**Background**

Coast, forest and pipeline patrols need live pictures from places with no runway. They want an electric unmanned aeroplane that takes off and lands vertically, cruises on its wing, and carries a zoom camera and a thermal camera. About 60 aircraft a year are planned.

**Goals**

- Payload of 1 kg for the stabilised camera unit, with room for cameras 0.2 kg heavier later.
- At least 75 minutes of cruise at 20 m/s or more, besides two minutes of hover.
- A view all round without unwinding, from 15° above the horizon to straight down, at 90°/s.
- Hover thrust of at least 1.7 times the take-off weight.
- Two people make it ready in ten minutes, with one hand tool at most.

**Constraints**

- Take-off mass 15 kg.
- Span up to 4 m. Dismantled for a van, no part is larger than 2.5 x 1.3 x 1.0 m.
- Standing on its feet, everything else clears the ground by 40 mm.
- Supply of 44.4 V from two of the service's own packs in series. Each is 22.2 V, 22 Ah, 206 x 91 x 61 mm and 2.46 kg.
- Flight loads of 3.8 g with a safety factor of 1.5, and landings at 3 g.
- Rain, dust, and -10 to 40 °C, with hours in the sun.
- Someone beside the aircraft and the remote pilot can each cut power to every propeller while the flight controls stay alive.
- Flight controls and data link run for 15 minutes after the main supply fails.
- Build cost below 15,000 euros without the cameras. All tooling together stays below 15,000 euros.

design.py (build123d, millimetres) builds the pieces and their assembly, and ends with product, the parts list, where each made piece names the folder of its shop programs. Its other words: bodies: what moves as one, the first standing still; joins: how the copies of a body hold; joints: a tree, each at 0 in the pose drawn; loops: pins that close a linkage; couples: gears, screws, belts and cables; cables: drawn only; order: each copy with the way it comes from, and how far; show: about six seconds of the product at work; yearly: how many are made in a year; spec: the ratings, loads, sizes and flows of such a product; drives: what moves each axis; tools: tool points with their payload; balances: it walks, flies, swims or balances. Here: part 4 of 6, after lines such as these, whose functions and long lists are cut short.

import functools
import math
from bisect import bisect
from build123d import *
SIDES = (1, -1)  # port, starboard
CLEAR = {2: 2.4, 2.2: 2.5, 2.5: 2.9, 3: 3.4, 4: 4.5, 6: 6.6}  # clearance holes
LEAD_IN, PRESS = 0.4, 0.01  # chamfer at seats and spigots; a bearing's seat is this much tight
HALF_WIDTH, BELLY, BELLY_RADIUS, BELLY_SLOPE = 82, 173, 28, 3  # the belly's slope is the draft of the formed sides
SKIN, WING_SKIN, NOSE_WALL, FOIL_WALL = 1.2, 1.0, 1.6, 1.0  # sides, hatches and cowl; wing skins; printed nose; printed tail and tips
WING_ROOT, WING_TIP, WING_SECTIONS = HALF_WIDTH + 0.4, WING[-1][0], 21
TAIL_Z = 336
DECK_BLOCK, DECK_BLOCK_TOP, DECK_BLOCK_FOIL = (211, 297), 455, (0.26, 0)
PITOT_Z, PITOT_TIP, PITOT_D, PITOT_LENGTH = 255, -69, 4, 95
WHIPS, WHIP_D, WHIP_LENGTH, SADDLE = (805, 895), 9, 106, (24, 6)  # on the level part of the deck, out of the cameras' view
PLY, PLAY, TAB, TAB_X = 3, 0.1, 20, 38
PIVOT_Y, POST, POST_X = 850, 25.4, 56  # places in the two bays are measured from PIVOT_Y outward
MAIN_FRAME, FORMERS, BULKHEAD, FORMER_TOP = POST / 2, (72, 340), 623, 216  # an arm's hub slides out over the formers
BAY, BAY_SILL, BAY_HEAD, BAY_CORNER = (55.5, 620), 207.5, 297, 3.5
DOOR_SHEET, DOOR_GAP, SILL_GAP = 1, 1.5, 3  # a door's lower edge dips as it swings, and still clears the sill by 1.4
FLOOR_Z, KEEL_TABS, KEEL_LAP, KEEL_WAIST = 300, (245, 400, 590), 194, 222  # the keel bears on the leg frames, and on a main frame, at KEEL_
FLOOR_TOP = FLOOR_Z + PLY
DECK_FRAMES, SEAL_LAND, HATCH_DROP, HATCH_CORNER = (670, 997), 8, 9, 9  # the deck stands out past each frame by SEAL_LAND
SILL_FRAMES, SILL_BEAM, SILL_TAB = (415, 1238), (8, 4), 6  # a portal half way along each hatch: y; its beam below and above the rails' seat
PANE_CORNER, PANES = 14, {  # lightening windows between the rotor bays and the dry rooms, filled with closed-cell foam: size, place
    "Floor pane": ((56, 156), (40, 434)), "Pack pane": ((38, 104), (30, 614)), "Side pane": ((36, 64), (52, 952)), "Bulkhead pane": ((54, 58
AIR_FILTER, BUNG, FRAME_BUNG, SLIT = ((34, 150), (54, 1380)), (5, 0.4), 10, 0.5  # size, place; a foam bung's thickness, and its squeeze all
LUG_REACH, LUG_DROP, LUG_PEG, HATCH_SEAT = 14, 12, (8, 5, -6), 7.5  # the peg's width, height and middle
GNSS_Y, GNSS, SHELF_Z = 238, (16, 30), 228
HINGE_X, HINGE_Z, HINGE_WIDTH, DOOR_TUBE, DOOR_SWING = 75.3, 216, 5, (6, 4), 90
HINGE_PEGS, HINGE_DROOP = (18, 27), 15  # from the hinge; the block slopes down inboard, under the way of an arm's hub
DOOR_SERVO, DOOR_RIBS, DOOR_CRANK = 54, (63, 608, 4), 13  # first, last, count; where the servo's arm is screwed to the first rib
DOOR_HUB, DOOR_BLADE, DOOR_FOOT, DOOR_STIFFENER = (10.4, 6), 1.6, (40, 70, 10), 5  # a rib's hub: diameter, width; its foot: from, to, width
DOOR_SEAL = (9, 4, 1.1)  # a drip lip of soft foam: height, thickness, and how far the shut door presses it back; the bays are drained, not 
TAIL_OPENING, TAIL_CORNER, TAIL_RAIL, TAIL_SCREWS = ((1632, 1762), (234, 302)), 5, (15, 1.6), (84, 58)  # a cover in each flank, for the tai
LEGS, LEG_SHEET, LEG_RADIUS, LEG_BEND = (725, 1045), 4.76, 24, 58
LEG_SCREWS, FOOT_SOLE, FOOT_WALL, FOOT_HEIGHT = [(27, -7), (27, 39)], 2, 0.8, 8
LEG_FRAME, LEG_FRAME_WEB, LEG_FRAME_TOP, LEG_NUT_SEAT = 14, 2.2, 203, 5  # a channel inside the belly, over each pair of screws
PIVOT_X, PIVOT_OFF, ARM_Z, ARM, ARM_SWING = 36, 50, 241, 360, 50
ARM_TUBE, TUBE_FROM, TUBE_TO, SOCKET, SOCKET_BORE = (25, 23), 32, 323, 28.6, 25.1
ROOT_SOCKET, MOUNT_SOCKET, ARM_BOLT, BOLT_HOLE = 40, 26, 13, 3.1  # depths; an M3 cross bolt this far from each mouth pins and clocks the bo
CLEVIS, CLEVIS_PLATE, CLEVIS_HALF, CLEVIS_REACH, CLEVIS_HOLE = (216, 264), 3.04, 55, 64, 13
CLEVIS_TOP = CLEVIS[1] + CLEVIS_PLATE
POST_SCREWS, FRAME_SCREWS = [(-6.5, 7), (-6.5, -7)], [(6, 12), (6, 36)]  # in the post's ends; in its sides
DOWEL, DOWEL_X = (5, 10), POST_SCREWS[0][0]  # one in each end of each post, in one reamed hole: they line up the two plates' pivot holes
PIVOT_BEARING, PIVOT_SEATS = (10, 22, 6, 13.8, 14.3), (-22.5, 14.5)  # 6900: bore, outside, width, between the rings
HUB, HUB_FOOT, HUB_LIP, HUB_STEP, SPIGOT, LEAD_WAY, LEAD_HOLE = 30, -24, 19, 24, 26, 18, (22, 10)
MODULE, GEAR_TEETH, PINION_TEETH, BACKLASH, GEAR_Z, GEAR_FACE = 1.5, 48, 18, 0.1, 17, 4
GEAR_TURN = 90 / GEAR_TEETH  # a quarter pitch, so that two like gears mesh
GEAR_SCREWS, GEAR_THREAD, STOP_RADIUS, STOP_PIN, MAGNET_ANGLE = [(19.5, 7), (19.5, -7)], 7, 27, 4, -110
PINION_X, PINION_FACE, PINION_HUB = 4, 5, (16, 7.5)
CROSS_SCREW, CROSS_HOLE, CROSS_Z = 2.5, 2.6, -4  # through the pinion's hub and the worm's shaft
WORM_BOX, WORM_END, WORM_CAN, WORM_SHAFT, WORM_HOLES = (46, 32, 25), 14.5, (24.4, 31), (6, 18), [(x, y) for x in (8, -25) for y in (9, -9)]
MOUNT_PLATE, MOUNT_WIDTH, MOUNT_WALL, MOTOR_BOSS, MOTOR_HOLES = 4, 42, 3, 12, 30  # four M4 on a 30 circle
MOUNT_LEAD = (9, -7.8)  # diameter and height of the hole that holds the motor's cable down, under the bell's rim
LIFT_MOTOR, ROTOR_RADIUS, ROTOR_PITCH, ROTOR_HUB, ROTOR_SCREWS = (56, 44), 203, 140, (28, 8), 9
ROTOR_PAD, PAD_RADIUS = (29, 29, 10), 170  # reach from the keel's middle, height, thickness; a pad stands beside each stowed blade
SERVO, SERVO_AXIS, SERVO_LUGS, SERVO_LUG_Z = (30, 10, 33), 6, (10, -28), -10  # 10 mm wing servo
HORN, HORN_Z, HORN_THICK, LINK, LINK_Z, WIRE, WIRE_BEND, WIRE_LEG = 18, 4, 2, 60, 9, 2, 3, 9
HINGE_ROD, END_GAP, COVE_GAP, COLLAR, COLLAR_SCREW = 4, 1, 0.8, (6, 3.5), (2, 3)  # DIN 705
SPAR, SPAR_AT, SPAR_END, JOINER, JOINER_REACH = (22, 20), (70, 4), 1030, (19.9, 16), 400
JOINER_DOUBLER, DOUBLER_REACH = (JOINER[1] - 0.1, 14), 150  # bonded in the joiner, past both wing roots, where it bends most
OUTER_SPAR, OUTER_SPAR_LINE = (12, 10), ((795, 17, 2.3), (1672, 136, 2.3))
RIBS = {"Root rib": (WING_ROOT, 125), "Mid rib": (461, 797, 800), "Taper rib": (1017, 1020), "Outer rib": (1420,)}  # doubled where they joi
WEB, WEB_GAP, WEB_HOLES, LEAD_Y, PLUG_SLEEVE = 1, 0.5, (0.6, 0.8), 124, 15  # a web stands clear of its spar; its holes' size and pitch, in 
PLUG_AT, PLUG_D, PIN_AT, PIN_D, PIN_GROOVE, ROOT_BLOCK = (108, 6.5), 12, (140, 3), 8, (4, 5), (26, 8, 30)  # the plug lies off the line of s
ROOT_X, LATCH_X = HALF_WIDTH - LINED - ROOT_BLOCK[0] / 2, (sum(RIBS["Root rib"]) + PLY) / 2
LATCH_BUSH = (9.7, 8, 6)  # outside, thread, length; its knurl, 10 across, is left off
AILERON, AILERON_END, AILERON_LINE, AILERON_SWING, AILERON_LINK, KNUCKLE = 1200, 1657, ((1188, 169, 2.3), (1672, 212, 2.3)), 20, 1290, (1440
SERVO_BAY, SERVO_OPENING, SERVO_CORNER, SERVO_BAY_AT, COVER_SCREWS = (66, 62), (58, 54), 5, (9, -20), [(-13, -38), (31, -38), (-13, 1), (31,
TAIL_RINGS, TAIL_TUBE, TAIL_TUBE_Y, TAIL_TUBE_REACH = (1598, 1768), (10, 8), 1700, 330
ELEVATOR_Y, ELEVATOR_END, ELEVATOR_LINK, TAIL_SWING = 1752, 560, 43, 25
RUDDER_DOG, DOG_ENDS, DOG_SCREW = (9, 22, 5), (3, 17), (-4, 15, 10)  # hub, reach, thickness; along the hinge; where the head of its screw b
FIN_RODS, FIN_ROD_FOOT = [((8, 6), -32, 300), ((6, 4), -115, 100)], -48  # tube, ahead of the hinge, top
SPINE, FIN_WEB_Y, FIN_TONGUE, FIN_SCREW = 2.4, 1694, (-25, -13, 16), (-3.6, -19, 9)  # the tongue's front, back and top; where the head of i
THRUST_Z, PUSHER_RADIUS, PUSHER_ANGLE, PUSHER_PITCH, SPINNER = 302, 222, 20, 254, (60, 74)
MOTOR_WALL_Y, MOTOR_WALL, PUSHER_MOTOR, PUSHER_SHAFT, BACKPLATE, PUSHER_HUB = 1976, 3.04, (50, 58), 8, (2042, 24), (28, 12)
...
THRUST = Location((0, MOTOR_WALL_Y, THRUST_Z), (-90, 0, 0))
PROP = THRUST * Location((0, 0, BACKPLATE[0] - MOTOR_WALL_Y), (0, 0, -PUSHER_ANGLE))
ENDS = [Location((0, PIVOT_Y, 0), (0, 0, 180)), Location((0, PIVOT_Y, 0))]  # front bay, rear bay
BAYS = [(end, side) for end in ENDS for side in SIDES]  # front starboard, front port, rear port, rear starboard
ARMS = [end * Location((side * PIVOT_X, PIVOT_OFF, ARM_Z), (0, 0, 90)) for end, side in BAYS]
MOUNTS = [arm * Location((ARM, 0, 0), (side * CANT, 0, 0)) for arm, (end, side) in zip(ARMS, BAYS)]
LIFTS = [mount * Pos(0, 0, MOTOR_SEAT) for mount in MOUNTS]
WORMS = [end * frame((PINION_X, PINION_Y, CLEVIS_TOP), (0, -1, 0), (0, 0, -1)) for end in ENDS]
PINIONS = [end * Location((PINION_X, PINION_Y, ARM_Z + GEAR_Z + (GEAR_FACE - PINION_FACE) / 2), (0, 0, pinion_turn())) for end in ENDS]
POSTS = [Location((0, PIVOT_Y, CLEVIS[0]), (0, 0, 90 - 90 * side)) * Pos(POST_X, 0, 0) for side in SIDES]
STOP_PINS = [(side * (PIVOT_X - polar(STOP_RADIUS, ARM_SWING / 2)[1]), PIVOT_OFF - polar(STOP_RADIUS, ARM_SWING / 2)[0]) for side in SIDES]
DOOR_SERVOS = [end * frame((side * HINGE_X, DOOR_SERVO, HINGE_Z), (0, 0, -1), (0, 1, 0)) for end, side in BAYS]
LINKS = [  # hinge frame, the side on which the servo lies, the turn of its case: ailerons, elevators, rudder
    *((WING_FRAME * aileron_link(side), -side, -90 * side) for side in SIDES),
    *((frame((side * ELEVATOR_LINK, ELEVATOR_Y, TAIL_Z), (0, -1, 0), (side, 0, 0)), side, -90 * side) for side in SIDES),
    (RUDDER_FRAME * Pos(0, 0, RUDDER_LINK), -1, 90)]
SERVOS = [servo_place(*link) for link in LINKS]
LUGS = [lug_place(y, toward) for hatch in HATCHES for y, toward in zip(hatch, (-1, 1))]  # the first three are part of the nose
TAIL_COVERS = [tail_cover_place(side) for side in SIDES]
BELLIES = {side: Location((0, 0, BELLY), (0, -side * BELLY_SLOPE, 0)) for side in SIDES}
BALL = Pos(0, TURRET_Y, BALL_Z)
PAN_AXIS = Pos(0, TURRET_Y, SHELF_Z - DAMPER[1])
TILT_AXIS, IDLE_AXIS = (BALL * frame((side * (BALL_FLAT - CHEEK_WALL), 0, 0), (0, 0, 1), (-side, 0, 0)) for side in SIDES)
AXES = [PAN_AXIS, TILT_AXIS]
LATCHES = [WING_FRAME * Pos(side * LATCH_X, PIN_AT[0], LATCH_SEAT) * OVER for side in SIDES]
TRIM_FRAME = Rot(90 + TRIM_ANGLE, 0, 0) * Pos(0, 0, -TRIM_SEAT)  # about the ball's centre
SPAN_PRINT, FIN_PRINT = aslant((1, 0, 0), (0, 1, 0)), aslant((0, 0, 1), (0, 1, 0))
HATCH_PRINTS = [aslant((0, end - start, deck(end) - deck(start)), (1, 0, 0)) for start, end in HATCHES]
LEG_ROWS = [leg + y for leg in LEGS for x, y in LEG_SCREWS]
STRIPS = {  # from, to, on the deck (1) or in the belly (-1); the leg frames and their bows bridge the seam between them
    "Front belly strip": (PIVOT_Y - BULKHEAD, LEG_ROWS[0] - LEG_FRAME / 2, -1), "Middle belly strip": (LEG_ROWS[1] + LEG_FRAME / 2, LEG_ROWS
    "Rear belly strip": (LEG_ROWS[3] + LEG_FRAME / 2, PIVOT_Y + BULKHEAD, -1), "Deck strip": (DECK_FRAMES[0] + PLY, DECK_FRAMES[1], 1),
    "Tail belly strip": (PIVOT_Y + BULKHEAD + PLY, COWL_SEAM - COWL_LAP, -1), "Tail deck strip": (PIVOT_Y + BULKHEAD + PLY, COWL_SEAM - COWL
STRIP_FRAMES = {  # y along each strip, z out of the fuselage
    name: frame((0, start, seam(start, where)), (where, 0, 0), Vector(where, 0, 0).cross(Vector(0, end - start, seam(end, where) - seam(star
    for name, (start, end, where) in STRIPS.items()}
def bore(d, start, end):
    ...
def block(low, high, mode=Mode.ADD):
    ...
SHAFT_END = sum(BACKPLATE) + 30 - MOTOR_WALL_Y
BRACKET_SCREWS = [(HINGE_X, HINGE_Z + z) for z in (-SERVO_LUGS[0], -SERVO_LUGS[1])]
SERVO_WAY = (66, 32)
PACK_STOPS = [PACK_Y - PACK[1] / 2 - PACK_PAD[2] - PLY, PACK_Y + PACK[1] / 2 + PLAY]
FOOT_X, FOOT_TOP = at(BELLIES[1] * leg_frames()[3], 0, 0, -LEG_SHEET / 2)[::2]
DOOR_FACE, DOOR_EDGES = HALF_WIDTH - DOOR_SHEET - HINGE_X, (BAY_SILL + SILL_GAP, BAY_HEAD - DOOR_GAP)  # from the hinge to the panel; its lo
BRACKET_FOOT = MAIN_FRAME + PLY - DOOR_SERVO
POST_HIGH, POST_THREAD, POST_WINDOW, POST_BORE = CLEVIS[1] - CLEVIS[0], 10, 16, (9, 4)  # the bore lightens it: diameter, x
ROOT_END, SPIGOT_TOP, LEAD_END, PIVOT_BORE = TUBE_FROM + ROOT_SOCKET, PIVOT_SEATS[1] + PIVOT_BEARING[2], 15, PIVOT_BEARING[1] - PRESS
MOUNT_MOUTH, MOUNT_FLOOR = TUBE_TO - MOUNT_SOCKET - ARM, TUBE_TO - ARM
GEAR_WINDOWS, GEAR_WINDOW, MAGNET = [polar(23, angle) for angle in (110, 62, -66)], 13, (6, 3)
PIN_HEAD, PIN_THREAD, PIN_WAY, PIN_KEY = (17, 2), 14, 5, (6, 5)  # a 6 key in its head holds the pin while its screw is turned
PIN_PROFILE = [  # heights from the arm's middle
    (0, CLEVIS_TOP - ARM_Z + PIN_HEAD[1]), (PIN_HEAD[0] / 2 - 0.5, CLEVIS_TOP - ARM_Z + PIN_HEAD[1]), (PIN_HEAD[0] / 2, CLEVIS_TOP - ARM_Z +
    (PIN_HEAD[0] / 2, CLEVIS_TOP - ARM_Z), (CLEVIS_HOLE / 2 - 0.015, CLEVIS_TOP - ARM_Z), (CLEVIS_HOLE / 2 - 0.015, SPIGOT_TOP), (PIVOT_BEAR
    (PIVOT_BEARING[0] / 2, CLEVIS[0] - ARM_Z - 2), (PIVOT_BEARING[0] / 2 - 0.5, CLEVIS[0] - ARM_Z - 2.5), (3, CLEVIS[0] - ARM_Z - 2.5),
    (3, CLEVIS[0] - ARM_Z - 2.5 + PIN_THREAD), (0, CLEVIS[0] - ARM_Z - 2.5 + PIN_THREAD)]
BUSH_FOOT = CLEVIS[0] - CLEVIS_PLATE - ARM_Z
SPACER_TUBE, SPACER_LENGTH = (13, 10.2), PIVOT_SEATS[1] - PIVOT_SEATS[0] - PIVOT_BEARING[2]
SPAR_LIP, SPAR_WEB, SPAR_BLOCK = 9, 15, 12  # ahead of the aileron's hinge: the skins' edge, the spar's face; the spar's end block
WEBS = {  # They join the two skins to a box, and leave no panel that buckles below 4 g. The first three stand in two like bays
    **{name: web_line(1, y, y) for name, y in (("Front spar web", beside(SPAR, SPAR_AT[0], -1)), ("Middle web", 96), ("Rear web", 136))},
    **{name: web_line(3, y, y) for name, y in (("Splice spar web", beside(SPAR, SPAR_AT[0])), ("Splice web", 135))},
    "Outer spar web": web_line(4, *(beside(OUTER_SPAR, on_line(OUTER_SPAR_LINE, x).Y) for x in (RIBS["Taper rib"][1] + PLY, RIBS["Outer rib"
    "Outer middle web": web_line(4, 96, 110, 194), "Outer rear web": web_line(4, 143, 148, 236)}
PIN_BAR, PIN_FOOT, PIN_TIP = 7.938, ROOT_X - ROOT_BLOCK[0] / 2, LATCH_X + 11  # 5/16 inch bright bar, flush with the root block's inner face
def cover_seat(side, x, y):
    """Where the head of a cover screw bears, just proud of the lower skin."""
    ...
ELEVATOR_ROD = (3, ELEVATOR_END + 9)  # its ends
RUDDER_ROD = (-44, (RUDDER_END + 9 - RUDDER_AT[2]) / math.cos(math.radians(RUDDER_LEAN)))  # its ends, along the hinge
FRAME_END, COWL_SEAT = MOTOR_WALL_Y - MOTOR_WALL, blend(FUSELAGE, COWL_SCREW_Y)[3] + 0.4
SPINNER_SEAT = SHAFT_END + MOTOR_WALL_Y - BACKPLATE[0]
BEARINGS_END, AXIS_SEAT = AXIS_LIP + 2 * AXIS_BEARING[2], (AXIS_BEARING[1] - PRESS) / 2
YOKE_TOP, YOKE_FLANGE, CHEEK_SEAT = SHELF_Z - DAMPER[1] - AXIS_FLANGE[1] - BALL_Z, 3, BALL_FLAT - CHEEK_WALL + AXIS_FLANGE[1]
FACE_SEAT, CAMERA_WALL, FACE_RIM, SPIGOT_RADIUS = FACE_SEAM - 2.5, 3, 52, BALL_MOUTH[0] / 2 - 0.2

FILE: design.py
SPIGOT_PROFILE = [  # radii, and lengths from the seam
    (FACE_SPIGOT[0] / 2, -BALL_WALL), (FACE_RIM, -BALL_WALL), (FACE_RIM, 0), (SPIGOT_RADIUS, 0), (SPIGOT_RADIUS, RING_GROOVE[1]), (RING_GROOVE[0] / 2, RING_GROOVE[1]),
    (RING_GROOVE[0] / 2, sum(RING_GROOVE[1:])), (SPIGOT_RADIUS, sum(RING_GROOVE[1:])), (SPIGOT_RADIUS, FACE_SPIGOT[1] - LEAD_IN), (SPIGOT_RADIUS - LEAD_IN, FACE_SPIGOT[1]), (FACE_SPIGOT[0] / 2, FACE_SPIGOT[1])]


def make_ball_face():
    with BuildPart() as face:
        Sphere(BALL_RADIUS, rotation=(0, 90, 0))
        block((-70, -70, -70), (70, FACE_SEAM, 70), Mode.INTERSECT)
        with BuildPart(mode=Mode.SUBTRACT):
            Sphere(BALL_RADIUS - BALL_WALL, rotation=(0, 90, 0))
            for d, z, seat in WINDOWS:
                bore(d + 3, (0, -70, z), (0, seat + 1.5, z))
            for x, z in FACE_SCREWS:
                bore(9, (x, -70, z), (x, 0, z))
            block((-CAMERA_WEB - CAMERA_WALL, -70, -24), (-CAMERA_WEB, 0, 36), Mode.SUBTRACT)
        with BuildSketch(Plane.XY):  # a flange, and the spigot with the O-ring's groove
            Polygon(*((x, FACE_SEAM + y) for x, y in SPIGOT_PROFILE), align=None)
        revolve(axis=Axis.Y)
        with BuildSketch(Plane.YZ.offset(-CAMERA_WEB)):  # both cameras are screwed to this web
            Polygon((FACE_SEAM, -24), (24, -24), (24, -10), (-4, 36), (FACE_SEAM, 36), align=None)
        extrude(amount=-CAMERA_WALL)
        block((-CAMERA_WEB, -27, 23), (-CAMERAS[1][0] / 2, -5, 35))
        for y, z in CAMERA_SCREWS:
            bore(CLEAR[2.5], (-25, y, z), (0, y, z))
        for (d, z, seat), camera in zip(WINDOWS, CAMERAS):
            bore(d + 0.2, (0, -70, z), (0, seat, z))
            bore(camera[5], (0, -70, z), (0, FACE_SEAM, z))
        for x, z in FACE_SCREWS:
            bore(CLEAR[2.2], (x, -70, z), (x, FACE_SEAM, z))
            bore(4.8, (x, -70, z), (x, FACE_SEAT, z))
    return face.part


# ---------------------------------------------------------------- where every copy stands
def spread(places, *offsets):
    return [place * offset for place in places for offset in offsets]


def spots(points, z=0.0, turn=Location()):
    return [Pos(x, y, z) * turn for x, y in points]


def between(start, end):
    return Location(Plane(start, z_dir=Vector(end) - Vector(start)))


def across(x, y=0.0, z=0.0):
    """Frames on both wings, with z outboard."""
    return [WING_FRAME * frame((side * x, y, z), (0, 1, 0), (side, 0, 0)) for side in SIDES]


def in_bays(x, y, z, x_way, z_way):
    """Frames in the four bays, given for the rear port one."""
    return [end * frame((side * x, y, z), (side * x_way[0], *x_way[1:]), (side * z_way[0], *z_way[1:])) for end, side in BAYS]


def chain(runs):
    return [step for run in runs for step in run]


def by_bay(*lists):
    return [place for places in zip(*lists) for place in places]


def web_places(name):
    start, end = WEBS[name]
    shifts = (0, RIBS["Mid rib"][1] - RIBS["Mid rib"][0]) if start.X < RIBS["Mid rib"][0] else (0,)
    runs = [(side, Vector(side * (end - start).X, (end - start).Y)) for side in SIDES]
    return [WING_FRAME * frame((side * (start.X + shift), start.Y, 0), run, run.cross(Vector(Z))) * Pos(0, 0, -WEB / 2) for side, run in runs for shift in shifts]


def arm_bolts(outboard):
    """On the outboard (1) or inboard (-1) faces of each arm's two sockets."""
    return [place * frame((x, -outboard * side * SOCKET / 2, 0), X, (0, -outboard * side, 0))
            for arm, mount, (end, side) in zip(ARMS, MOUNTS, BAYS) for place, x in ((arm, ROOT_END - ARM_BOLT), (mount, MOUNT_MOUTH + ARM_BOLT))]


def line_length(line, start, end):
    return (on_line(line, end) - on_line(line, start)).length


X, Y, Z = (1, 0, 0), (0, 1, 0), (0, 0, 1)
HERE, ALONG_X, LINK_FRAMES, ALL_AXES = Location(), Rot(0, 90, 0), [link for link, hand, turn in LINKS], [*AXES, IDLE_AXIS]
BELLY_SPOTS = [Pos(0, leg, 0) * BELLIES[side] * Pos(side * x, y, 0) for leg in LEGS for x, y in LEG_SCREWS for side in SIDES]
PITOT = frame((0, 0, PITOT_Z), X, (0, -1, 0))
SOCKET_FRAMES = [frame((x, DECK_FRAMES[0], z), X, (0, -1, 0)) for x, z in SOCKETS]
DAMPERS, TRAY_DAMPERS = spots(corners_of(TURRET_HOLES, TURRET_HOLES, TURRET_Y), SHELF_Z - DAMPER[1]), spots(corners_of(*TRAY_HOLES, TRAY_Y), FLOOR_TOP)
SPACERS = spots(corners_of(*BOARD_HOLES, BOARD_Y), FLOOR_TOP)
PIVOT_RACES = spread(ARMS, *(Pos(0, 0, z) for z in PIVOT_SEATS))
AXIS_RACES = [*spread(AXES, Pos(0, 0, AXIS_LIP), Pos(0, 0, AXIS_LIP + AXIS_BEARING[2])), IDLE_AXIS * Pos(0, 0, AXIS_LIP)]
DOOR_TUBE_START, AILERON_ROD = DOOR_RIBS[0] - DOOR_HUB[1] / 2, (AILERON - SPAR_BLOCK + 2.3, WING_TIP - 2.5)
TRAY_TOP, GROMMET, WASHER, BUNG_Z = FLOOR_TOP + TRAY_DAMPER[1] + PLY, 5, (9, 4.3, 0.8), FLOOR_TOP - BUNG[0]
HINGE_WAY = at(Rot(0, -HINGE_DROOP, 0), *X)
FRAME_SPOTS = by_bay(*(in_bays(POST_X + x, MAIN_FRAME + PLY, CLEVIS[0] + z, X, Y) for x, z in FRAME_SCREWS))
COLLARS = [link * Pos(HORN, y, HORN_Z - LINK_Z - 0.2 - COLLAR[1]) for link, hand, turn in LINKS for y in (0, hand * LINK)]
PLACES = {
    "Port side": [HERE], "Starboard side": [HERE], "Nose": [HERE], "Deck block": [HERE], "Tail frame": [HERE],
    **{f"{name} hatch": [turn.inverse()] for name, turn in zip(("Nose", "Front", "Rear"), HATCH_PRINTS)},
    "Hatch lug": LUGS[3:], "Hatch insert": LUGS, "Hatch screw": spread(LUGS, Pos(0, 0, HATCH_SEAT)), "Nose gasket": [HERE], "Front hatch seal": [HERE], "Rear hatch seal": [HERE],
    "Pitot base": [PITOT], "Pitot tube": [PITOT * Pos(0, 0, -PITOT_TIP - PITOT_LENGTH)],
    "Satellite antenna": [Pos(0, GNSS_Y, DECK_BLOCK_TOP - 1.5 - GNSS[1])],
    "Whip saddle": [Pos(0, y, deck(y)) * OVER for y in WHIPS], "Whip antenna": [Pos(0, y, deck(y)) * OVER for y in WHIPS], "Whip nut": [Pos(0, y, deck(y) - SADDLE[1]) * OVER for y in WHIPS],
    "Main frame": spread(ENDS, upright(MAIN_FRAME)), "Former": spread(ENDS, *(upright(y) for y in FORMERS)), "Keel": spread(ENDS, frame((-PLY / 2, 0, 0), Y, X)),
    "Front bulkhead": [upright(PIVOT_Y - BULKHEAD - PLY)], "Rear bulkhead": [upright(PIVOT_Y + BULKHEAD)],
    "Front deck frame": [upright(DECK_FRAMES[0])], "Rear deck frame": [upright(DECK_FRAMES[1])],
    "Front floor": [Pos(0, 0, FLOOR_Z)], "Rear floor": [Pos(0, 0, FLOOR_Z)], "Pack stop": [Pos(0, 0, FLOOR_TOP) * upright(y) for y in PACK_STOPS],
    "Pack pad": [Pos(0, PACK_STOPS[0] + PLY, FLOOR_TOP)], **{name: [place] for name, place in STRIP_FRAMES.items()},
    **{f"{half} sill rail": [sill_place(k, side) for side in SIDES] for k, half in enumerate(("Front", "Rear"))},
    **{f"{half} sill frame": [upright(y)] for half, y in zip(("Front", "Rear"), SILL_FRAMES)},
    **{name: spots(mirrored(PANES[name][1]), FLOOR_Z) for name in ("Floor pane", "Pack pane", "Side pane")},
    "Bulkhead pane": spread(ENDS, *(upright(BULKHEAD) * Pos(x, z) for x, z in mirrored(PANES["Bulkhead pane"][1]))),
    "Air filter": spots(mirrored(AIR_FILTER[1]), BUNG_Z), "Worm bung": spread(ENDS, Pos(0, 0, BUNG_Z)), "Pivot bung": spread(ENDS, *spots(mirrored((PIVOT_X, PIVOT_OFF)), BUNG_Z)),
    "Lead bung": spread(ENDS, *spots(mirrored(SERVO_WAY), BUNG_Z)), "Frame bung": [Pos(0, PIVOT_Y, FLOOR_Z)],
    "Rotor pad": [end * frame((0, PIVOT_OFF + ARM + tip * PAD_RADIUS + side * ROTOR_PAD[2] / 2, FLOOR_Z), (side, 0, 0), (0, -side, 0)) for end, side in BAYS for tip in SIDES],
    "Tail cover": TAIL_COVERS, "Tail cover screw": spread(TAIL_COVERS, *spots(corners_of(*TAIL_SCREWS), SKIN)),
    "Leg bow": [Pos(0, y, BELLY) for y in LEGS], "Foot": [Pos(side * FOOT_X, y, 0) for y in LEGS for side in SIDES], "Leg frame": [Pos(0, y, 0) for y in LEG_ROWS],
    "Leg nut": spread(BELLY_SPOTS, Pos(0, 0, LEG_NUT_SEAT)), "Leg screw": spread(BELLY_SPOTS, Pos(0, 0, -LEG_SHEET) * OVER),
    "Door": in_bays(HALF_WIDTH - DOOR_SHEET, sum(BAY) / 2, sum(DOOR_EDGES) / 2, Y, X),
    "Door stiffener": in_bays(HALF_WIDTH - DOOR_SHEET - DOOR_STIFFENER / 2, sum(DOOR_RIBS[:2]) / 2, HINGE_Z + DOOR_FOOT[1], Y, Z),
    "Door rib": [end * frame((side * HINGE_X, y, HINGE_Z), (side, 0, 0), (0, -side, 0)) for end, side in BAYS for y in stations(*DOOR_RIBS)],
    "Door hinge": by_bay(*(in_bays(HINGE_X, y, HINGE_Z, HINGE_WAY, Y) for y in (*FORMERS, BULKHEAD))),
    "Door tube": in_bays(HINGE_X, DOOR_TUBE_START, HINGE_Z, X, Y), "Door screw": in_bays(HINGE_X, DOOR_RIBS[0] + DOOR_HUB[1] / 2, HINGE_Z + DOOR_CRANK, X, Y),
    "Door seal": in_bays(HALF_WIDTH - DOOR_SHEET + DOOR_SEAL[2], sum(BAY) / 2, FLOOR_Z - DOOR_SEAL[0] / 2, Y, (-1, 0, 0)),
    "Servo bracket": DOOR_SERVOS, "Bracket screw": spread(DOOR_SERVOS, *spots([(HINGE_Z - z, 0) for x, z in BRACKET_SCREWS], BRACKET_FOOT - PLY, OVER)),
    "Servo": DOOR_SERVOS + SERVOS, "Servo arm": spread(DOOR_SERVOS, Rot(0, 0, 180)) + [servo_place(link, hand, 0) for link, hand, turn in LINKS],
    "Servo screw": spread(DOOR_SERVOS + SERVOS[2:], *spots([(x, 0) for x in SERVO_LUGS], SERVO_LUG_Z + 2)),
    "Pushrod": [link * Pos(HORN, hand * LINK / 2, 0) for link, hand, turn in LINKS],
    "Collar": COLLARS, "Collar screw": spread(COLLARS, Pos(WIRE / 2 + COLLAR_SCREW[1], 0, COLLAR[1] / 2) * ALONG_X),
    "Upper clevis": [Pos(0, PIVOT_Y, CLEVIS[1])], "Lower clevis": [Pos(0, PIVOT_Y, CLEVIS[0] - CLEVIS_PLATE)], "Pivot post": POSTS,
    "Clevis dowel": spread(POSTS, Pos(DOWEL_X, 0, POST_HIGH + CLEVIS_PLATE - DOWEL[1]), Pos(DOWEL_X, 0, DOWEL[1] - CLEVIS_PLATE) * OVER),
    "Clevis screw": spread(POSTS, *spots(POST_SCREWS, POST_HIGH + CLEVIS_PLATE), *spots(POST_SCREWS, -CLEVIS_PLATE, OVER)),
    "Frame washer": FRAME_SPOTS, "Frame screw": spread(FRAME_SPOTS, Pos(0, 0, WASHER[2])),
    "Arm grommet": [arm * frame((LEAD_HOLE[0], side * (SOCKET / 2 - GROMMET), 0), X, (0, side, 0)) for arm, (end, side) in zip(ARMS, BAYS)],
    "Arm root": ARMS, "Pivot pin": ARMS, "Pivot bush": ARMS, "Pivot screw": spread(ARMS, Pos(0, 0, BUSH_FOOT - PIN_HEAD[1]) * OVER),
    "Pivot inner ring": PIVOT_RACES, "Pivot outer ring": PIVOT_RACES, "Pivot spacer": spread(ARMS, Pos(0, 0, PIVOT_SEATS[1] - SPACER_LENGTH)),
    "Arm gear": spread(ARMS, Location((0, 0, GEAR_Z), (0, 0, GEAR_TURN))), "Gear screw": spread(ARMS, *spots(GEAR_SCREWS, GEAR_Z + GEAR_FACE)),
    "Gear magnet": spread(ARMS[1::2], Pos(*polar(STOP_RADIUS, MAGNET_ANGLE), GEAR_Z + GEAR_FACE - MAGNET[1])),
    "End switch": spread(ARMS[1::2], *spots([polar(STOP_RADIUS, MAGNET_ANGLE + angle) for angle in (0, ARM_SWING)], CLEVIS_TOP - ARM_Z)),
    "Stop pin": spread(ENDS, *spots(STOP_PINS, CLEVIS_TOP - 8)),
    "Worm gearbox": WORMS, "Worm motor": WORMS, "Worm shaft": spread(WORMS, Rot(0, 0, -90 - pinion_turn())), "Worm screw": spread(WORMS, *spots(WORM_HOLES, CLEVIS_PLATE)),
    "Pinion": PINIONS, "Pinion screw": spread(PINIONS, Pos(PINION_HUB[0] / 2, 0, CROSS_Z) * ALONG_X),
    "Right arm tube": ARMS[::2], "Left arm tube": ARMS[1::2], "Arm bolt": arm_bolts(1), "Arm nut": arm_bolts(-1),
    "Motor mount": MOUNTS, "Mount grommet": spread(MOUNTS, Pos(MOUNT_FLOOR, 0, MOUNT_LEAD[1]) * ALONG_X),
    "Lift stator": LIFTS, "Lift bell": LIFTS, "Motor screw": spread(LIFTS, *spots(circle_of(MOTOR_HOLES), -MOUNT_PLATE, OVER)),
    "Right rotor": spread(LIFTS[::2], Pos(0, 0, LIFT_MOTOR[1])), "Left rotor": spread(LIFTS[1::2], Pos(0, 0, LIFT_MOTOR[1])),
    "Rotor screw": spread(LIFTS, *spots([(0, ROTOR_SCREWS), (0, -ROTOR_SCREWS)], LIFT_MOTOR[1] + ROTOR_HUB[1])),
    **{f"{wing} {piece}": [WING_FRAME] for wing in ("Port", "Starboard") for piece in ("upper skin", "lower skin", "winglet", "servo bay", "servo cover")},
    **{f"{wing} {piece}": [WING_FRAME * SPAN_PRINT.inverse()] for wing in ("Port", "Starboard") for piece in ("aileron", "aileron spar")},
    **{name: [WING_FRAME * frame((side * (x + PLY / 2) - PLY / 2, 0, 0), Y, X) for side in SIDES for x in places] for name, places in RIBS.items()},
    **{name: web_places(name) for name in WEBS},
    "Main spar": across(WING_ROOT, *SPAR_AT), "Wing sleeve": across(-HALF_WIDTH, *SPAR_AT)[:1], "Wing joiner": across(-JOINER_REACH, *SPAR_AT)[:1],
    "Outer spar": [WING_FRAME * between(*((side * x, y, z) for x, y, z in OUTER_SPAR_LINE)) for side in SIDES],
    "Aileron rod": [WING_FRAME * between(*(on_line(AILERON_LINE, x, side) for x in AILERON_ROD)) for side in SIDES],

    "Joiner doubler": across(-DOUBLER_REACH, *SPAR_AT)[:1], "Joiner nose": across(JOINER_REACH, *SPAR_AT), "Wing pin": across(0, *PIN_AT),
    "Wing plug": across(WING_ROOT, *PLUG_AT), "Wing socket": across(HALF_WIDTH, *PLUG_AT), "Socket sleeve": across(PIN_FOOT, *PLUG_AT),
    "Root block": [Pos(side * ROOT_X, 0, 0) for side in SIDES], "Latch block": [WING_FRAME * Pos(side * LATCH_X, 0, 0) for side in SIDES],
    "Latch bush": spread(LATCHES, Pos(0, 0, -LATCH_BUSH[2])), "Latch body": LATCHES, "Latch plunger": LATCHES,
    "Cover screw": [WING_FRAME * Pos(cover_seat(side, x, y)) * OVER for side in SIDES for x, y in COVER_SCREWS],
    **{f"{wing} {piece}": [SPAN_PRINT.inverse()] for wing in ("Port", "Starboard") for piece in ("tailplane", "elevator")},
    "Fin": [FIN_PRINT.inverse()], "Rudder": [FIN_PRINT.inverse()],
    "Tail tube": [Pos(-TAIL_TUBE_REACH, TAIL_TUBE_Y, TAIL_Z) * ALONG_X], "Elevator rod": spread(LINK_FRAMES[2:4], Pos(0, 0, ELEVATOR_ROD[0] - ELEVATOR_LINK)),
    "Fin rod": [RUDDER_FRAME * Pos(0, FIN_RODS[0][1], FIN_ROD_FOOT)], "Fin peg": [RUDDER_FRAME * Pos(0, FIN_RODS[1][1], FIN_ROD_FOOT)], "Rudder rod": [RUDDER_FRAME * Pos(0, 0, RUDDER_ROD[0])],
    "Tail horn": LINK_FRAMES[2:], "Fin screw": [RUDDER_FRAME * frame(FIN_SCREW, Y, (-1, 0, 0))],
    "Rudder dog": [RUDDER_FRAME], "Dog screw": [RUDDER_FRAME * frame(DOG_SCREW, Y, (-1, 0, 0))],
    "Motor frame": [HERE], "Frame insert": spread([THRUST], *spots(circle_of(WALL_SCREWS), -MOTOR_WALL)), "Drive screw": spread([THRUST], *spots(circle_of(WALL_SCREWS))),
    "Cowl": [HERE], "Cowl screw": [frame((side * COWL_SEAT, COWL_SCREW_Y, THRUST_Z), Y, (side, 0, 0)) for side in SIDES],
    "Motor wall": [THRUST * Pos(0, 0, -MOTOR_WALL)], "Pusher stator": [THRUST], "Pusher bell": [THRUST], "Wall screw": spread([THRUST], *spots(circle_of(MOTOR_HOLES), -MOTOR_WALL, OVER)),
    "Backplate": [PROP], "Spinner": [PROP], "Pusher propeller": [PROP * Pos(0, 0, BACKPLATE[1] + PUSHER_HUB[1]) * OVER], "Spinner screw": [PROP * Pos(0, 0, SPINNER_SEAT + 4)],
    "Propeller washer": [PROP * Pos(0, 0, BACKPLATE[1] + PUSHER_HUB[1])], "Propeller nut": [PROP * Pos(0, 0, BACKPLATE[1] + PUSHER_HUB[1] + 1.6)],
    "Turret plate": [PAN_AXIS * Pos(0, 0, -TURRET_PLATE)], "Axis housing": AXES, "Axis shaft": AXES, "Idle carrier": [IDLE_AXIS], "Idle stub": [IDLE_AXIS], "Stub grommet": [IDLE_AXIS * Pos(0, 0, -AXIS_FLANGE[1])],
    "Axis inner ring": AXIS_RACES, "Axis outer ring": AXIS_RACES, "Circlip": spread(AXES, Pos(0, 0, BEARINGS_END)),
    **{name: spread(AXES, Pos(0, 0, STATOR_Z)) for name in ("Torque stack", "Torque windings", "Torque rotor")},
    "Encoder ring": spread(AXES, Pos(0, 0, STATOR_Z + STATOR[2] + 2)), "Axis board": spread(AXES, Pos(0, 0, AXIS_HOUSING[1])),
    "Axis board screw": spread(AXES, *spots(circle_of(BOARD_SCREWS, 3, 0), AXIS_HOUSING[1] + 1.2)),
    **{name: [PAN_AXIS * Pos(0, 0, AXIS_HOUSING[1] + 1.2)] for name in ("Slip ring", "Slip ring rotor")},
    "Housing screw": spread([PAN_AXIS], *spots(circle_of(AXIS_SCREWS), -TURRET_PLATE, OVER)) + spread(ALL_AXES[1:], *spots(circle_of(AXIS_SCREWS), 1.8 - CHEEK_WALL, OVER)),
    "Flange screw": spread(ALL_AXES, *spots(circle_of(FLANGE_SCREWS), -AXIS_FLANGE[1] - YOKE_FLANGE, OVER)),
    "Yoke": [BALL], "Ball shell": [BALL], "Ball face": [BALL], "Zoom camera": [BALL], "Thermal camera": [BALL], "Tilt stop": [BALL * Pos(BALL_FLAT - 1.8, 0, TILT_STOP) * ALONG_X],
    **{name: [BALL * frame((0, seat, z), X, (0, -1, 0))] for name, (d, z, seat) in zip(("Zoom window", "Thermal window"), WINDOWS)},
    "Zoom screw": [BALL * frame((-CAMERA_WEB - CAMERA_WALL, y, z), Y, (-1, 0, 0)) for y, z in CAMERA_SCREWS[:2]],
    "Thermal screw": [BALL * frame((-CAMERA_WEB - CAMERA_WALL, y, z), Y, (-1, 0, 0)) for y, z in CAMERA_SCREWS[2:]],
    "Camera converter": [BALL * frame((-CAMERA_WEB, 0, CONVERTER_Z), Y, X)],
    "Face screw": [BALL * frame((x, FACE_SEAT, z), X, (0, -1, 0)) for x, z in FACE_SCREWS], "Trim weight": [BALL * TRIM_FRAME],
    "Face ring": [BALL * frame((0, FACE_SEAM + RING_GROOVE[1] + RING_GROOVE[2] / 2, 0), X, Y)], "Felt washer": spread(ALL_AXES[1:], Pos(0, 0, -FELT[2])), "Desiccant": [TILT_AXIS * Pos(0, 0, -AXIS_FLANGE[1])],
    "Damper": DAMPERS, "Tray damper": TRAY_DAMPERS, "Upper damper screw": spread(DAMPERS, Pos(0, 0, DAMPER[1] + PLY)) + spread(TRAY_DAMPERS, Pos(0, 0, TRAY_DAMPER[1] + PLY)),
    "Lower damper screw": spread(DAMPERS, Pos(0, 0, -TURRET_PLATE) * OVER) + spread(TRAY_DAMPERS, Pos(0, 0, -PLY) * OVER),
    "Battery pack": spots(mirrored((PACK[0] / 2, PACK_Y)), FLOOR_TOP), "Battery strap": [Pos(0, y, FLOOR_Z + (PACK[2] + PLY) / 2) for y in STRAPS],
    "Back-up pack": spots([BACKUP_AT], FLOOR_TOP), "Back-up strap": spots([BACKUP_AT], FLOOR_Z + (BACKUP[2] + PLY) / 2, Rot(0, 0, 90)),
    "Battery socket": SOCKET_FRAMES, "Battery plug": SOCKET_FRAMES, "Main fuse": [frame((0, DECK_FRAMES[0], FUSE_Z), X, (0, -1, 0))], "Cell monitor": spots(MONITORS, FLOOR_TOP),
    "Contactor": [frame((CONTACTOR_AT[0], DECK_FRAMES[1] + PLY, CONTACTOR_AT[1]), X, Y), frame((SECOND_CONTACTOR, DECK_FRAMES[1], CONTACTOR_AT[1]), (-1, 0, 0), (0, -1, 0))], "Servo regulator": spots(REGULATORS, FLOOR_TOP),
    "Power board": [Pos(0, BOARD_Y, FLOOR_TOP + SPACER)], "Board spacer": SPACERS, "Board screw": spread(SPACERS, Pos(0, 0, -PLY) * OVER) + spread(SPACERS, Pos(0, 0, SPACER + BOARD[2])),
    "Motor controller": spots(CONTROLLERS[:4], FLOOR_TOP) + spots(CONTROLLERS[4:], FLOOR_TOP + CONTROLLER[2], OVER),
    "Tray": [Pos(0, TRAY_Y, TRAY_TOP - PLY)], "Autopilot": [Pos(0, TRAY_Y, TRAY_TOP)], "Data link": [Pos(0, RADIO_Y, FLOOR_TOP)],
    "Turret controller": [Pos(0, TURRET_CONTROL_Y, FLOOR_TOP)], "Airspeed sensor": [Pos(*AIRSPEED_AT, FLOOR_TOP)],
    **{name: [frame(SWITCH_AT, Y, (-1, 0, 0))] for name in ("Arming switch", "Switch nut")}}


# ---------------------------------------------------------------- pieces
WHITE, DARK, NYLON, PLAIN, BLACK, YELLOW = "#dcdcdc paint", "#3a3c40 paint", "#e8e6e0 plastic", "white plastic", "black plastic", "#e0b020 plastic"
AL6061, AL7075 = "aluminium 6061-T6", "aluminium 7075-T6"
STAINLESS, BRASS, CARBON = "stainless steel 303", "brass C360", "carbon fibre"


def thread(d, pitch, start, end, male=False):
    return {"male": male, "d": d, "pitch": pitch, "from": list(start), "to": list(end)}


def tapped(d, pitch, points, start, end):
    return [thread(d, pitch, (x, y, start), (x, y, end)) for x, y in points]


def camera_threads(k):
    half = CAMERAS[k][0] / 2
    return [thread(2.5, 0.45, (-half, y, z), (6 - half, y, z)) for y, z in CAMERA_SCREWS[2 * k:2 * k + 2]]


def folder_of(name):
    return name.lower().replace(" ", "_")


def made(folder, material, finish, *threads):
    return {"folder": folder, "material": material, "finish": finish, **({"threads": list(threads)} if threads else {})}


def bought(name, material, finish, grams, *threads):
    return {"bought": name, "material": material, "finish": finish, "grams": grams, **({"threads": list(threads)} if threads else {})}


def carbon(outer, inner, length, weave=""):
    name = f"carbon fibre tube {outer} x {inner}{weave}" if inner else f"carbon fibre rod {outer}"
    return bought(f"{name}, {length:.0f} long", CARBON, "#26282b plastic", round(math.pi / 4 * (outer ** 2 - inner ** 2) * length * 0.00155, 1))


PIECES = {
    "Port side": made("port_side", "ABS", WHITE),
    "Starboard side": made("starboard_side", "ABS", WHITE),
    "Nose": made("nose", "PA12", WHITE),
    "Nose hatch": made("nose_hatch", "PA12", WHITE),
    "Front hatch": made("front_hatch", "PA12", WHITE),
    "Rear hatch": made("rear_hatch", "PA12", WHITE),
    "Deck block": made("deck_block", "PA12", WHITE),
    "Hatch lug": made("hatch_lug", "PA12", NYLON),
    "Hatch insert": {"bought": "INSERT M3x5"},
    "Hatch screw": {"bought": "ISO7380 M3x12", "finish": WHITE},
    "Nose gasket": bought("self-adhesive closed-cell sponge tape 5 x 2", "foam", "black foam", 0.6),
    "Front hatch seal": bought("self-adhesive lip seal strip 13 x 1.2, sponge EPDM", "rubber EPDM", "black rubber", 9),
    "Rear hatch seal": bought("self-adhesive lip seal strip 13 x 1.2, sponge EPDM", "rubber EPDM", "black rubber", 10),
    "Pitot base": made("pitot_base", AL6061, WHITE),
    "Pitot tube": bought("pitot-static probe 4 x 95, with two 3 mm barbs", "aluminium", WHITE, 4),
    "Satellite antenna": bought("helical GNSS antenna with receiver and compass, 5 V 0.3 W", "ABS", BLACK, 18),
    "Whip saddle": made("whip_saddle", "PA12", NYLON),
    "Whip antenna": bought("whip antenna 2.4 GHz on an M6 bulkhead stud", "ABS", "#9a9a9a plastic", 14, thread(6, 1, (0, 0, 1), (0, 0, 13), True)),
    "Whip nut": {"bought": "ISO4035 M6"},
    "Main frame": made("main_frame", "plywood", "birch"),
    "Former": made("former", "plywood", "birch"),
    "Keel": made("keel", "plywood", "birch"),
    "Front bulkhead": made("front_bulkhead", "plywood", "birch"),
    "Rear bulkhead": made("rear_bulkhead", "plywood", "birch"),
    "Front deck frame": made("front_deck_frame", "plywood", "birch"),
    "Rear deck frame": made("rear_deck_frame", "plywood", "birch"),
    "Front floor": made("front_floor", "plywood", "birch"),
    "Rear floor": made("rear_floor", "plywood", "birch"),
    **{name: made(folder_of(name), "ABS", PLAIN) for name in STRIPS},
    "Front sill rail": made("front_sill_rail", "ABS", PLAIN),
    "Rear sill rail": made("rear_sill_rail", "ABS", PLAIN),
    "Front sill frame": made("front_sill_frame", "plywood", "birch"),
    "Rear sill frame": made("rear_sill_frame", "plywood", "birch"),
    **{name: made(folder_of(name), "foam", "dark grey foam") for name in (*PANES, "Air filter", "Worm bung", "Pivot bung", "Lead bung", "Frame bung")},
    "Pack stop": made("pack_stop", "plywood", "birch"),
    "Pack pad": made("pack_pad", "foam", "dark grey foam"),
    "Rotor pad": made("rotor_pad", "foam", "dark grey foam"),
    "Tail cover": made("tail_cover", "ABS", WHITE),
    "Tail cover screw": {"bought": "TAPPING 2.2x6.5"},
    "Leg bow": made("leg_bow", AL7075, WHITE),
    "Foot": bought("rubber end cap for flat bar 10 x 5", "rubber", "#c8c8c8 rubber", 0.5),
    "Leg frame": made("leg_frame", "PA12", NYLON),
    "Leg nut": {"bought": "ISO10511 M4"},
    "Leg screw": {"bought": "ISO7380 M4x16"},
    "Door": made("door", "ABS", WHITE),
    "Door stiffener": made("door_stiffener", "ABS", PLAIN),
    "Door rib": made("door_rib", "PA12", NYLON),
    "Door hinge": made("door_hinge", "PA12", NYLON),
    "Door tube": carbon(*DOOR_TUBE, BULKHEAD - DOOR_TUBE_START, ", braided at 45 degrees"),
    "Door screw": {"bought": "ISO4762 M2x8"},
    "Door seal": made("door_seal", "foam", "dark grey foam"),
    "Servo bracket": made("servo_bracket", "PA12", NYLON),
    "Bracket screw": {"bought": "TAPPING 2.2x9.5"},
    "Servo": bought("wing servo 30 x 10 x 33, digital, metal gears 300:1, 7.4 V, 1 N m", "aluminium", "#303338 paint", 26),
    "Servo arm": bought("wing servo 30 x 10 x 33, digital, metal gears 300:1, 7.4 V, 1 N m", "aluminium", "aluminium", 2, *tapped(2, 0.4, [(DOOR_CRANK, 0)], HORN_Z + HORN_THICK, HORN_Z)),
    "Servo screw": {"bought": "TAPPING 2.2x6.5"},
    "Pushrod": made("pushrod", "stainless steel 304", "stainless steel"),
    "Collar": bought("shaft collar DIN 705 A 2 x 6 x 3.5", "zinc steel", "zinc steel", 0.65, thread(2, 0.4, (WIRE / 2, 0, COLLAR[1] / 2), (COLLAR[0] / 2, 0, COLLAR[1] / 2))),
    "Collar screw": {"bought": "ISO4026 M2x3"},
    "Upper clevis": made("upper_clevis", AL7075, "aluminium"),
    "Lower clevis": made("lower_clevis", AL7075, "aluminium"),
    "Pivot post": made("pivot_post", AL6061, "aluminium"),
    "Clevis dowel": {"bought": "ISO2338 5x10"},
    "Clevis screw": {"bought": "ISO7380 M4x10"},
    "Frame washer": {"bought": "ISO7089 M4"},
    "Frame screw": {"bought": "ISO7380 M4x12"},
    "Arm root": made("arm_root", AL6061, "aluminium"),
    "Pivot pin": made("pivot_pin", STAINLESS, "stainless steel", thread(6, 1, (0, 0, PIN_PROFILE[-3][1]), (0, 0, PIN_PROFILE[-1][1]))),
    "Pivot bush": made("pivot_bush", STAINLESS, "stainless steel"),
    "Pivot screw": {"bought": "ISO7380 M6x12"},
    "Pivot inner ring": {"bought": "BEARING 6900"},
    "Pivot outer ring": {"bought": "BEARING 6900"},
    "Arm grommet": bought("rubber cable grommet, plain sleeve 10 x 6.5 x 5", "rubber", "black rubber", 0.3),
    "Pivot spacer": made("pivot_spacer", AL6061, "aluminium"),
    "Arm gear": made("arm_gear", AL7075, "aluminium"),
    "Gear screw": {"bought": "ISO10642 M3x10"},
    "Gear magnet": {"bought": "MAGNET 6x3"},
    "End switch": bought("Hall switch, flat, 5 V", "ABS", BLACK, 1),
    "Stop pin": {"bought": "ISO2338 4x8"},
    "Worm gearbox": bought("self-locking worm gear motor 4632, 12 V, 6 rpm, 1.4 N m, 2.5 at most, cross-drilled shaft", "zinc alloy", "zinc alloy", 95, *tapped(3, 0.5, WORM_HOLES, 0, -5)),
    "Worm motor": bought("self-locking worm gear motor 4632, 12 V, 6 rpm, 1.4 N m, 2.5 at most, cross-drilled shaft", "nickel steel", "nickel", 52),
    "Worm shaft": bought("self-locking worm gear motor 4632, 12 V, 6 rpm, 1.4 N m, 2.5 at most, cross-drilled shaft", "steel", "steel", 9.2),
    "Worm screw": {"bought": "ISO10642 M3x6"},
    "Pinion": made("pinion", BRASS, "brass", thread(CROSS_SCREW, 0.45, (-WORM_SHAFT[0] / 2, 0, CROSS_Z), (-PINION_HUB[0] / 2, 0, CROSS_Z))),
    "Pinion screw": {"bought": "ISO4762 M2.5x16"},
    "Right arm tube": carbon(*ARM_TUBE, TUBE_TO - TUBE_FROM, ", roll-wrapped"),
    "Left arm tube": carbon(*ARM_TUBE, TUBE_TO - TUBE_FROM, ", roll-wrapped"),
    "Arm bolt": {"bought": "ISO4762 M3x35"},
    "Arm nut": {"bought": "ISO10511 M3"},
    "Motor mount": made("motor_mount", AL6061, "aluminium"),
    "Mount grommet": bought("rubber cable grommet, plain sleeve 9 x 6.2 x 3", "rubber", "black rubber", 0.1),
    "Lift stator": bought("brushless outrunner motor 5020, 260 KV, 12 cells, 2500 W, 8.7 kgf, with parking sensor", "aluminium", "copper", 160, *tapped(4, 0.7, circle_of(MOTOR_HOLES), 0, 6.5)),
    "Lift bell": bought("brushless outrunner motor 5020, 260 KV, 12 cells, 2500 W, 8.7 kgf, with parking sensor", "aluminium", DARK, 95, *tapped(3, 0.5, [(0, ROTOR_SCREWS), (0, -ROTOR_SCREWS)], LIFT_MOTOR[1], LIFT_MOTOR[1] - 7)),
    "Motor screw": {"bought": "ISO10642 M4x10"},
    "Right rotor": bought("carbon propeller 16 x 5.5, right hand", CARBON, DARK, 38),
    "Left rotor": bought("carbon propeller 16 x 5.5, left hand", CARBON, DARK, 38),
    "Rotor screw": {"bought": "ISO4762 M3x14"},
    "Port upper skin": made("port_upper_skin", "ABS", WHITE),
    "Starboard upper skin": made("starboard_upper_skin", "ABS", WHITE),
    "Port lower skin": made("port_lower_skin", "ABS", WHITE),
    "Starboard lower skin": made("starboard_lower_skin", "ABS", WHITE),
    "Port winglet": made("port_winglet", "PA12", WHITE),
    "Starboard winglet": made("starboard_winglet", "PA12", WHITE),
    "Port aileron": made("port_aileron", "PA12", WHITE),
    "Starboard aileron": made("starboard_aileron", "PA12", WHITE),
    "Port aileron spar": made("port_aileron_spar", "PA12", WHITE),
    "Starboard aileron spar": made("starboard_aileron_spar", "PA12", WHITE),
    "Port servo bay": made("port_servo_bay", "PA12", NYLON),
    "Starboard servo bay": made("starboard_servo_bay", "PA12", NYLON),
    "Port servo cover": made("port_servo_cover", "PA12", WHITE),
    "Starboard servo cover": made("starboard_servo_cover", "PA12", WHITE),
    "Cover screw": {"bought": "TAPPING 2.2x6.5"},
    "Root rib": made("root_rib", "plywood", "birch"),
    "Mid rib": made("mid_rib", "plywood", "birch"),
    "Taper rib": made("taper_rib", "plywood", "birch"),
    "Outer rib": made("outer_rib", "plywood", "birch"),
    **{name: made(folder_of(name), "ABS", PLAIN) for name in WEBS},
    "Main spar": carbon(*SPAR, SPAR_END - WING_ROOT),
    "Wing sleeve": carbon(*SPAR, 2 * HALF_WIDTH),
    "Wing joiner": carbon(*JOINER, 2 * JOINER_REACH),
    "Joiner doubler": carbon(*JOINER_DOUBLER, 2 * DOUBLER_REACH),
    "Outer spar": carbon(*OUTER_SPAR, math.dist(*OUTER_SPAR_LINE)),
    "Aileron rod": carbon(HINGE_ROD, 0, line_length(AILERON_LINE, *AILERON_ROD)),
    "Joiner nose": made("joiner_nose", "PA12", NYLON),
    "Wing pin": made("wing_pin", AL7075, "aluminium"),
    "Wing plug": bought("round plug, six pins, 5 A, keyed", "PA6", BLACK, 4),
    "Wing socket": bought("round socket, six pins, 5 A, keyed", "PA6", BLACK, 5),
    "Socket sleeve": bought("soft neoprene tube 15 x 12, 26 long", "rubber CR", "black rubber", 1.9),
    "Root block": made("root_block", "PA12", NYLON),
    "Latch block": made("latch_block", "PA12", NYLON),
    "Latch bush": bought("heat-set insert M8 x 1, 6 long, with a 10 mm knurl for a 9.6 hole", "brass", "brass", 1.6, thread(8, 1, (0, 0, 0), (0, 0, LATCH_BUSH[2]))),
    "Latch body": bought("mini index plunger M8x1, pin 4, travel 5, with rest position", "zinc steel", "zinc steel", 4.5, thread(8, 1, (0, 0, 0), (0, 0, -LATCH_BUSH[2]), True)),
    "Latch plunger": bought("mini index plunger M8x1, pin 4, travel 5, with rest position", "steel", BLACK, 5),
    "Tail frame": made("tail_frame", "PA12", NYLON),
    "Port tailplane": made("port_tailplane", "PA12", WHITE),
    "Starboard tailplane": made("starboard_tailplane", "PA12", WHITE),
    "Port elevator": made("port_elevator", "PA12", WHITE),
    "Starboard elevator": made("starboard_elevator", "PA12", WHITE),
    "Fin": made("fin", "PA12", WHITE),
    "Rudder": made("rudder", "PA12", WHITE),
    "Tail tube": carbon(*TAIL_TUBE, 2 * TAIL_TUBE_REACH),
    "Elevator rod": carbon(HINGE_ROD, 0, ELEVATOR_ROD[1] - ELEVATOR_ROD[0]),
    "Fin rod": carbon(*FIN_RODS[0][0], FIN_RODS[0][2] - FIN_ROD_FOOT),
    "Fin peg": carbon(*FIN_RODS[1][0], FIN_RODS[1][2] - FIN_ROD_FOOT),
    "Rudder rod": carbon(HINGE_ROD, 0, RUDDER_ROD[1] - RUDDER_ROD[0]),
    "Tail horn": made("tail_horn", "PA12", NYLON),
    "Fin screw": {"bought": "TAPPING 2.2x9.5"},
    "Rudder dog": made("rudder_dog", "PA12", NYLON),
    "Dog screw": {"bought": "TAPPING 2.2x6.5"},
    "Motor frame": made("motor_frame", "PA12", NYLON),
    "Frame insert": {"bought": "INSERT M3x5"},
    "Drive screw": {"bought": "ISO7380 M3x8"},
    "Cowl": made("cowl", "PA12", WHITE),
    "Cowl screw": {"bought": "TAPPING 2.2x6.5", "finish": WHITE},
    "Motor wall": made("motor_wall", AL7075, "aluminium"),
    "Pusher stator": bought("brushless outrunner motor 4130, 230 KV, 12 cells, 1500 W, shaft M8", "aluminium", "copper", 215, *tapped(4, 0.7, circle_of(MOTOR_HOLES), 0, 6.5)),
    "Pusher bell": bought("brushless outrunner motor 4130, 230 KV, 12 cells, 1500 W, shaft M8", "aluminium", DARK, 145, thread(8, 1.25, (0, 0, SHAFT_END - 20), (0, 0, SHAFT_END), True), *tapped(3, 0.5, [(0, 0)], SHAFT_END, SHAFT_END - 10)),
    "Wall screw": {"bought": "ISO7380 M4x8"},
    "Backplate": made("backplate", AL6061, DARK),
    "Pusher propeller": bought("carbon pusher propeller 17.5 x 10", CARBON, DARK, 48),
    "Propeller washer": {"bought": "ISO7089 M8"},
    "Propeller nut": {"bought": "ISO7040 M8"},
    "Spinner": made("spinner", "PA12", DARK),
    "Spinner screw": {"bought": "ISO4762 M3x12"},
    "Turret plate": made("turret_plate", AL7075, "aluminium"),
    "Axis housing": made("axis_housing", AL6061, "aluminium"),
    "Axis shaft": made("axis_shaft", AL6061, "aluminium"),
    "Idle carrier": made("idle_carrier", AL6061, "aluminium"),
    "Idle stub": made("idle_stub", AL6061, "aluminium"),
    "Stub grommet": bought("rubber sealing grommet 13 x 14, for a 3.5 cable", "rubber", "black rubber", 1.8),
    "Felt washer": made("felt_washer", "felt", "grey felt"),
    "Desiccant": bought("silica gel cartridge 12.8 x 18, closed at one end", "ABS", BLACK, 2),
    "Face ring": {"bought": "ORING 82x3"},
    "Axis inner ring": {"bought": "BEARING 6803"},
    "Axis outer ring": {"bought": "BEARING 6803"},
    "Circlip": {**bought("shaft circlip DIN 471 17 x 1, groove 16.2 x 1.1", "spring steel", "blackened steel", 0.83), "flexible": True},
    "Torque stack": bought("frameless torque motor 40 x 8, bore 17, 0.1 N m, 0.28 peak, Hall sensors", "laminated silicon steel", "steel", 29.5),
    "Torque windings": bought("frameless torque motor 40 x 8, bore 17, 0.1 N m, 0.28 peak, Hall sensors", "copper, potted", "copper", 31.5),
    "Torque rotor": bought("frameless torque motor 40 x 8, bore 17, 0.1 N m, 0.28 peak, Hall sensors", "steel ring with neodymium magnets", "nickel", 22.4),
    "Encoder ring": bought("absolute encoder ring magnet 27 x 17 x 2.6, two tracks of 32 and 31 pole pairs", "ferrite", BLACK, 3.4),
    "Axis board": bought("round gimbal axis drive with absolute nonius encoder, 12 V 3 A, CAN", "FR4", "green", 7),
    "Axis board screw": {"bought": "ISO4762 M2x6"},
    "Slip ring": bought("capsule slip ring 12.4 mm, 12 ways, 2 A", "ABS", BLACK, 4),
    "Slip ring rotor": bought("capsule slip ring 12.4 mm, 12 ways, 2 A", "brass", BLACK, 3),
    "Housing screw": {"bought": "ISO7380 M3x8"},
    "Flange screw": {"bought": "ISO4762 M2.5x8"},
    "Yoke": made("yoke", "PA12", WHITE),
    "Ball shell": made("ball_shell", "PA12", WHITE),
    "Ball face": made("ball_face", "PA12", WHITE),
    "Trim weight": made("trim_weight", BRASS, "brass"),
    "Tilt stop": {"bought": "ISO2338 3x10"},
    "Zoom camera": bought("block camera, 10 x zoom, with inertial unit, 12 V 3 W", "aluminium", BLACK, 130, *camera_threads(0)),
    "Thermal camera": bought("thermal camera core 640 x 512 with lens, 5 V 1 W", "aluminium", BLACK, 35, *camera_threads(1)),
    "Camera converter": bought("step-down regulator module, 12 V to 5 V 0.5 A", "FR4", "green", 0.6),
    "Zoom window": bought("coated glass window 50 x 2", "glass", "#b4b6b9 paint", 9.8),
    "Thermal window": bought("coated germanium window 28 x 2", "glass", "#b4b6b9 paint", 6.6),
    "Zoom screw": {"bought": "ISO4762 M2.5x8"},
    "Thermal screw": {"bought": "ISO4762 M2.5x12"},
    "Face screw": {"bought": "TAPPING 2.2x9.5"},
    "Damper": bought("rubber buffer 10 x 10, M3 female both ends", "rubber", "black rubber", 2, *tapped(3, 0.5, [(0, 0)], 0, 4.5), *tapped(3, 0.5, [(0, 0)], DAMPER[1], DAMPER[1] - 4.5)),
    "Tray damper": bought("silicone ball damper 12 x 14, 0.8 N/mm, M3 female both ends", "silicone", "#5a8fd0 rubber", 1.5,
                          *tapped(3, 0.5, [(0, 0)], 0, 4.5), *tapped(3, 0.5, [(0, 0)], TRAY_DAMPER[1], TRAY_DAMPER[1] - 4.5)),
    "Upper damper screw": {"bought": "ISO7380 M3x6"},
    "Lower damper screw": {"bought": "ISO7380 M3x6"},
    "Battery pack": bought("lithium polymer pack, 6 cells, 22.2 V 22 Ah, 25 C, with balance lead and thermistor", "PVC", "#2b3a55 plastic", 2460),
    "Battery strap": bought("hook and loop battery strap 20 x 500", "fabric", "black fabric", 9),
    "Back-up pack": bought("lithium polymer pack, 4 cells, 14.8 V 0.45 Ah, 75 C, with protection board, thermistor and XT30 plug", "PVC", "#2b3a55 plastic", 56),
    "Back-up strap": bought("hook and loop battery strap 10 x 130", "fabric", "black fabric", 1.2),
    "Battery socket": bought("QS8 panel socket, 110 A, 300 A peak", "PA6", BLACK, 18),
    "Battery plug": bought("QS8 anti-spark plug, 110 A, 300 A peak", "PA6", BLACK, 18),
    "Main fuse": bought("bolt-down MIDI fuse 150 A 58 V in its lidded holder", "PA6", YELLOW, 30),
    "Cell monitor": bought("battery management board, 6 cells, monitoring only, with thermistor input and isolated CAN", "ABS", BLACK, 10),
    "Contactor": bought("solid-state contactor, 60 V 200 A, 400 A peak, soft start, with a by-pass output fused at 10 A", "aluminium", DARK, 70),
    "Servo regulator": bought("servo regulator, 60 V in, 7.4 V 10 A, 20 A peak, with back-up input", "aluminium", DARK, 36),
    "Power board": made("power_board", "FR4", "green"),
    "Board spacer": bought("aluminium round spacer M3 x 8, threaded, outside 6", "aluminium", "aluminium", 0.48, *tapped(3, 0.5, [(0, 0)], 0, SPACER)),
    "Board screw": {"bought": "ISO7380 M3x6"},
    "Motor controller": bought("brushless motor controller, sealed, 12 cells, 60 A, with rotor position hold", "aluminium", DARK, 62),
    "Tray": made("tray", "plywood", "birch"),
    "Autopilot": bought("flight controller board in its case, with gyros, accelerometers, barometer and two servo rails, 5 V 1.5 W", "ABS", "#d9772b plastic", 75),
    "Data link": bought("data and video radio, 12 V 8 W", "aluminium", DARK, 90),
    "Turret controller": bought("gimbal controller with video encoder, 12 V 4 W", "ABS", BLACK, 38),
    "Airspeed sensor": bought("differential pressure sensor, 5 V", "ABS", BLACK, 6),
    "Arming switch": bought("sealed miniature toggle switch with locking lever, 28 V 3 A, bush M6 x 0.75", "ABS", "nickel", 5, thread(6, 0.75, (0, 0, -3), (0, 0, 5), True)),
    "Switch nut": bought("panel nut M6 x 0.75", "brass", "nickel", 0.4, thread(6, 0.75, (0, 0, 0), (0, 0, 1.6))),
}


# ---------------------------------------------------------------- bodies and joins
def copies(name, k=None, each=1):
    """All copies of a piece, or the k-th lot of each (from 0)."""
    return [f"{name}-{n + 1}" for n in (range(len(PLACES[name])) if k is None else range(k * each, (k + 1) * each))]


def one(name, k=0):
    return f"{name}-{k + 1}"


def lot(k, *names):
    """The k-th lot of each piece, named alone or with its number in a lot."""
    return [copy for name in names for copy in (copies(name, k) if isinstance(name, str) else copies(name[0], k, name[1]))]


def joined(how, first, *others):
    return [[first, other, how] for other in others]


def handed(name, k):
    """The right-hand or left-hand copy that the k-th arm takes."""
    return one(f"{('Right', 'Left')[k % 2]} {name}", k // 2)


def webs_of(k):
    return lot(k, *((name, len(PLACES[name]) // 2) for name in WEBS))


CORNERS, HALVES, WINGS = ["front starboard", "front port", "rear port", "rear starboard"], ["front", "rear"], ["Port", "Starboard"]
SURFACES = ["port aileron", "starboard aileron", "port elevator", "starboard elevator", "rudder"]
SHELLS, RIB_LOTS = ["Port side-1", "Starboard side-1"], [(name, len(places)) for name, places in RIBS.items()]
AXIS_FIXED = ["Axis housing", ("Axis outer ring", 2), "Torque stack", "Torque windings", "Axis board", ("Axis board screw", 3), ("Housing screw", 4)]
AXIS_TURNING = ["Axis shaft", ("Axis inner ring", 2), "Circlip", "Torque rotor", "Encoder ring", ("Flange screw", 4)]
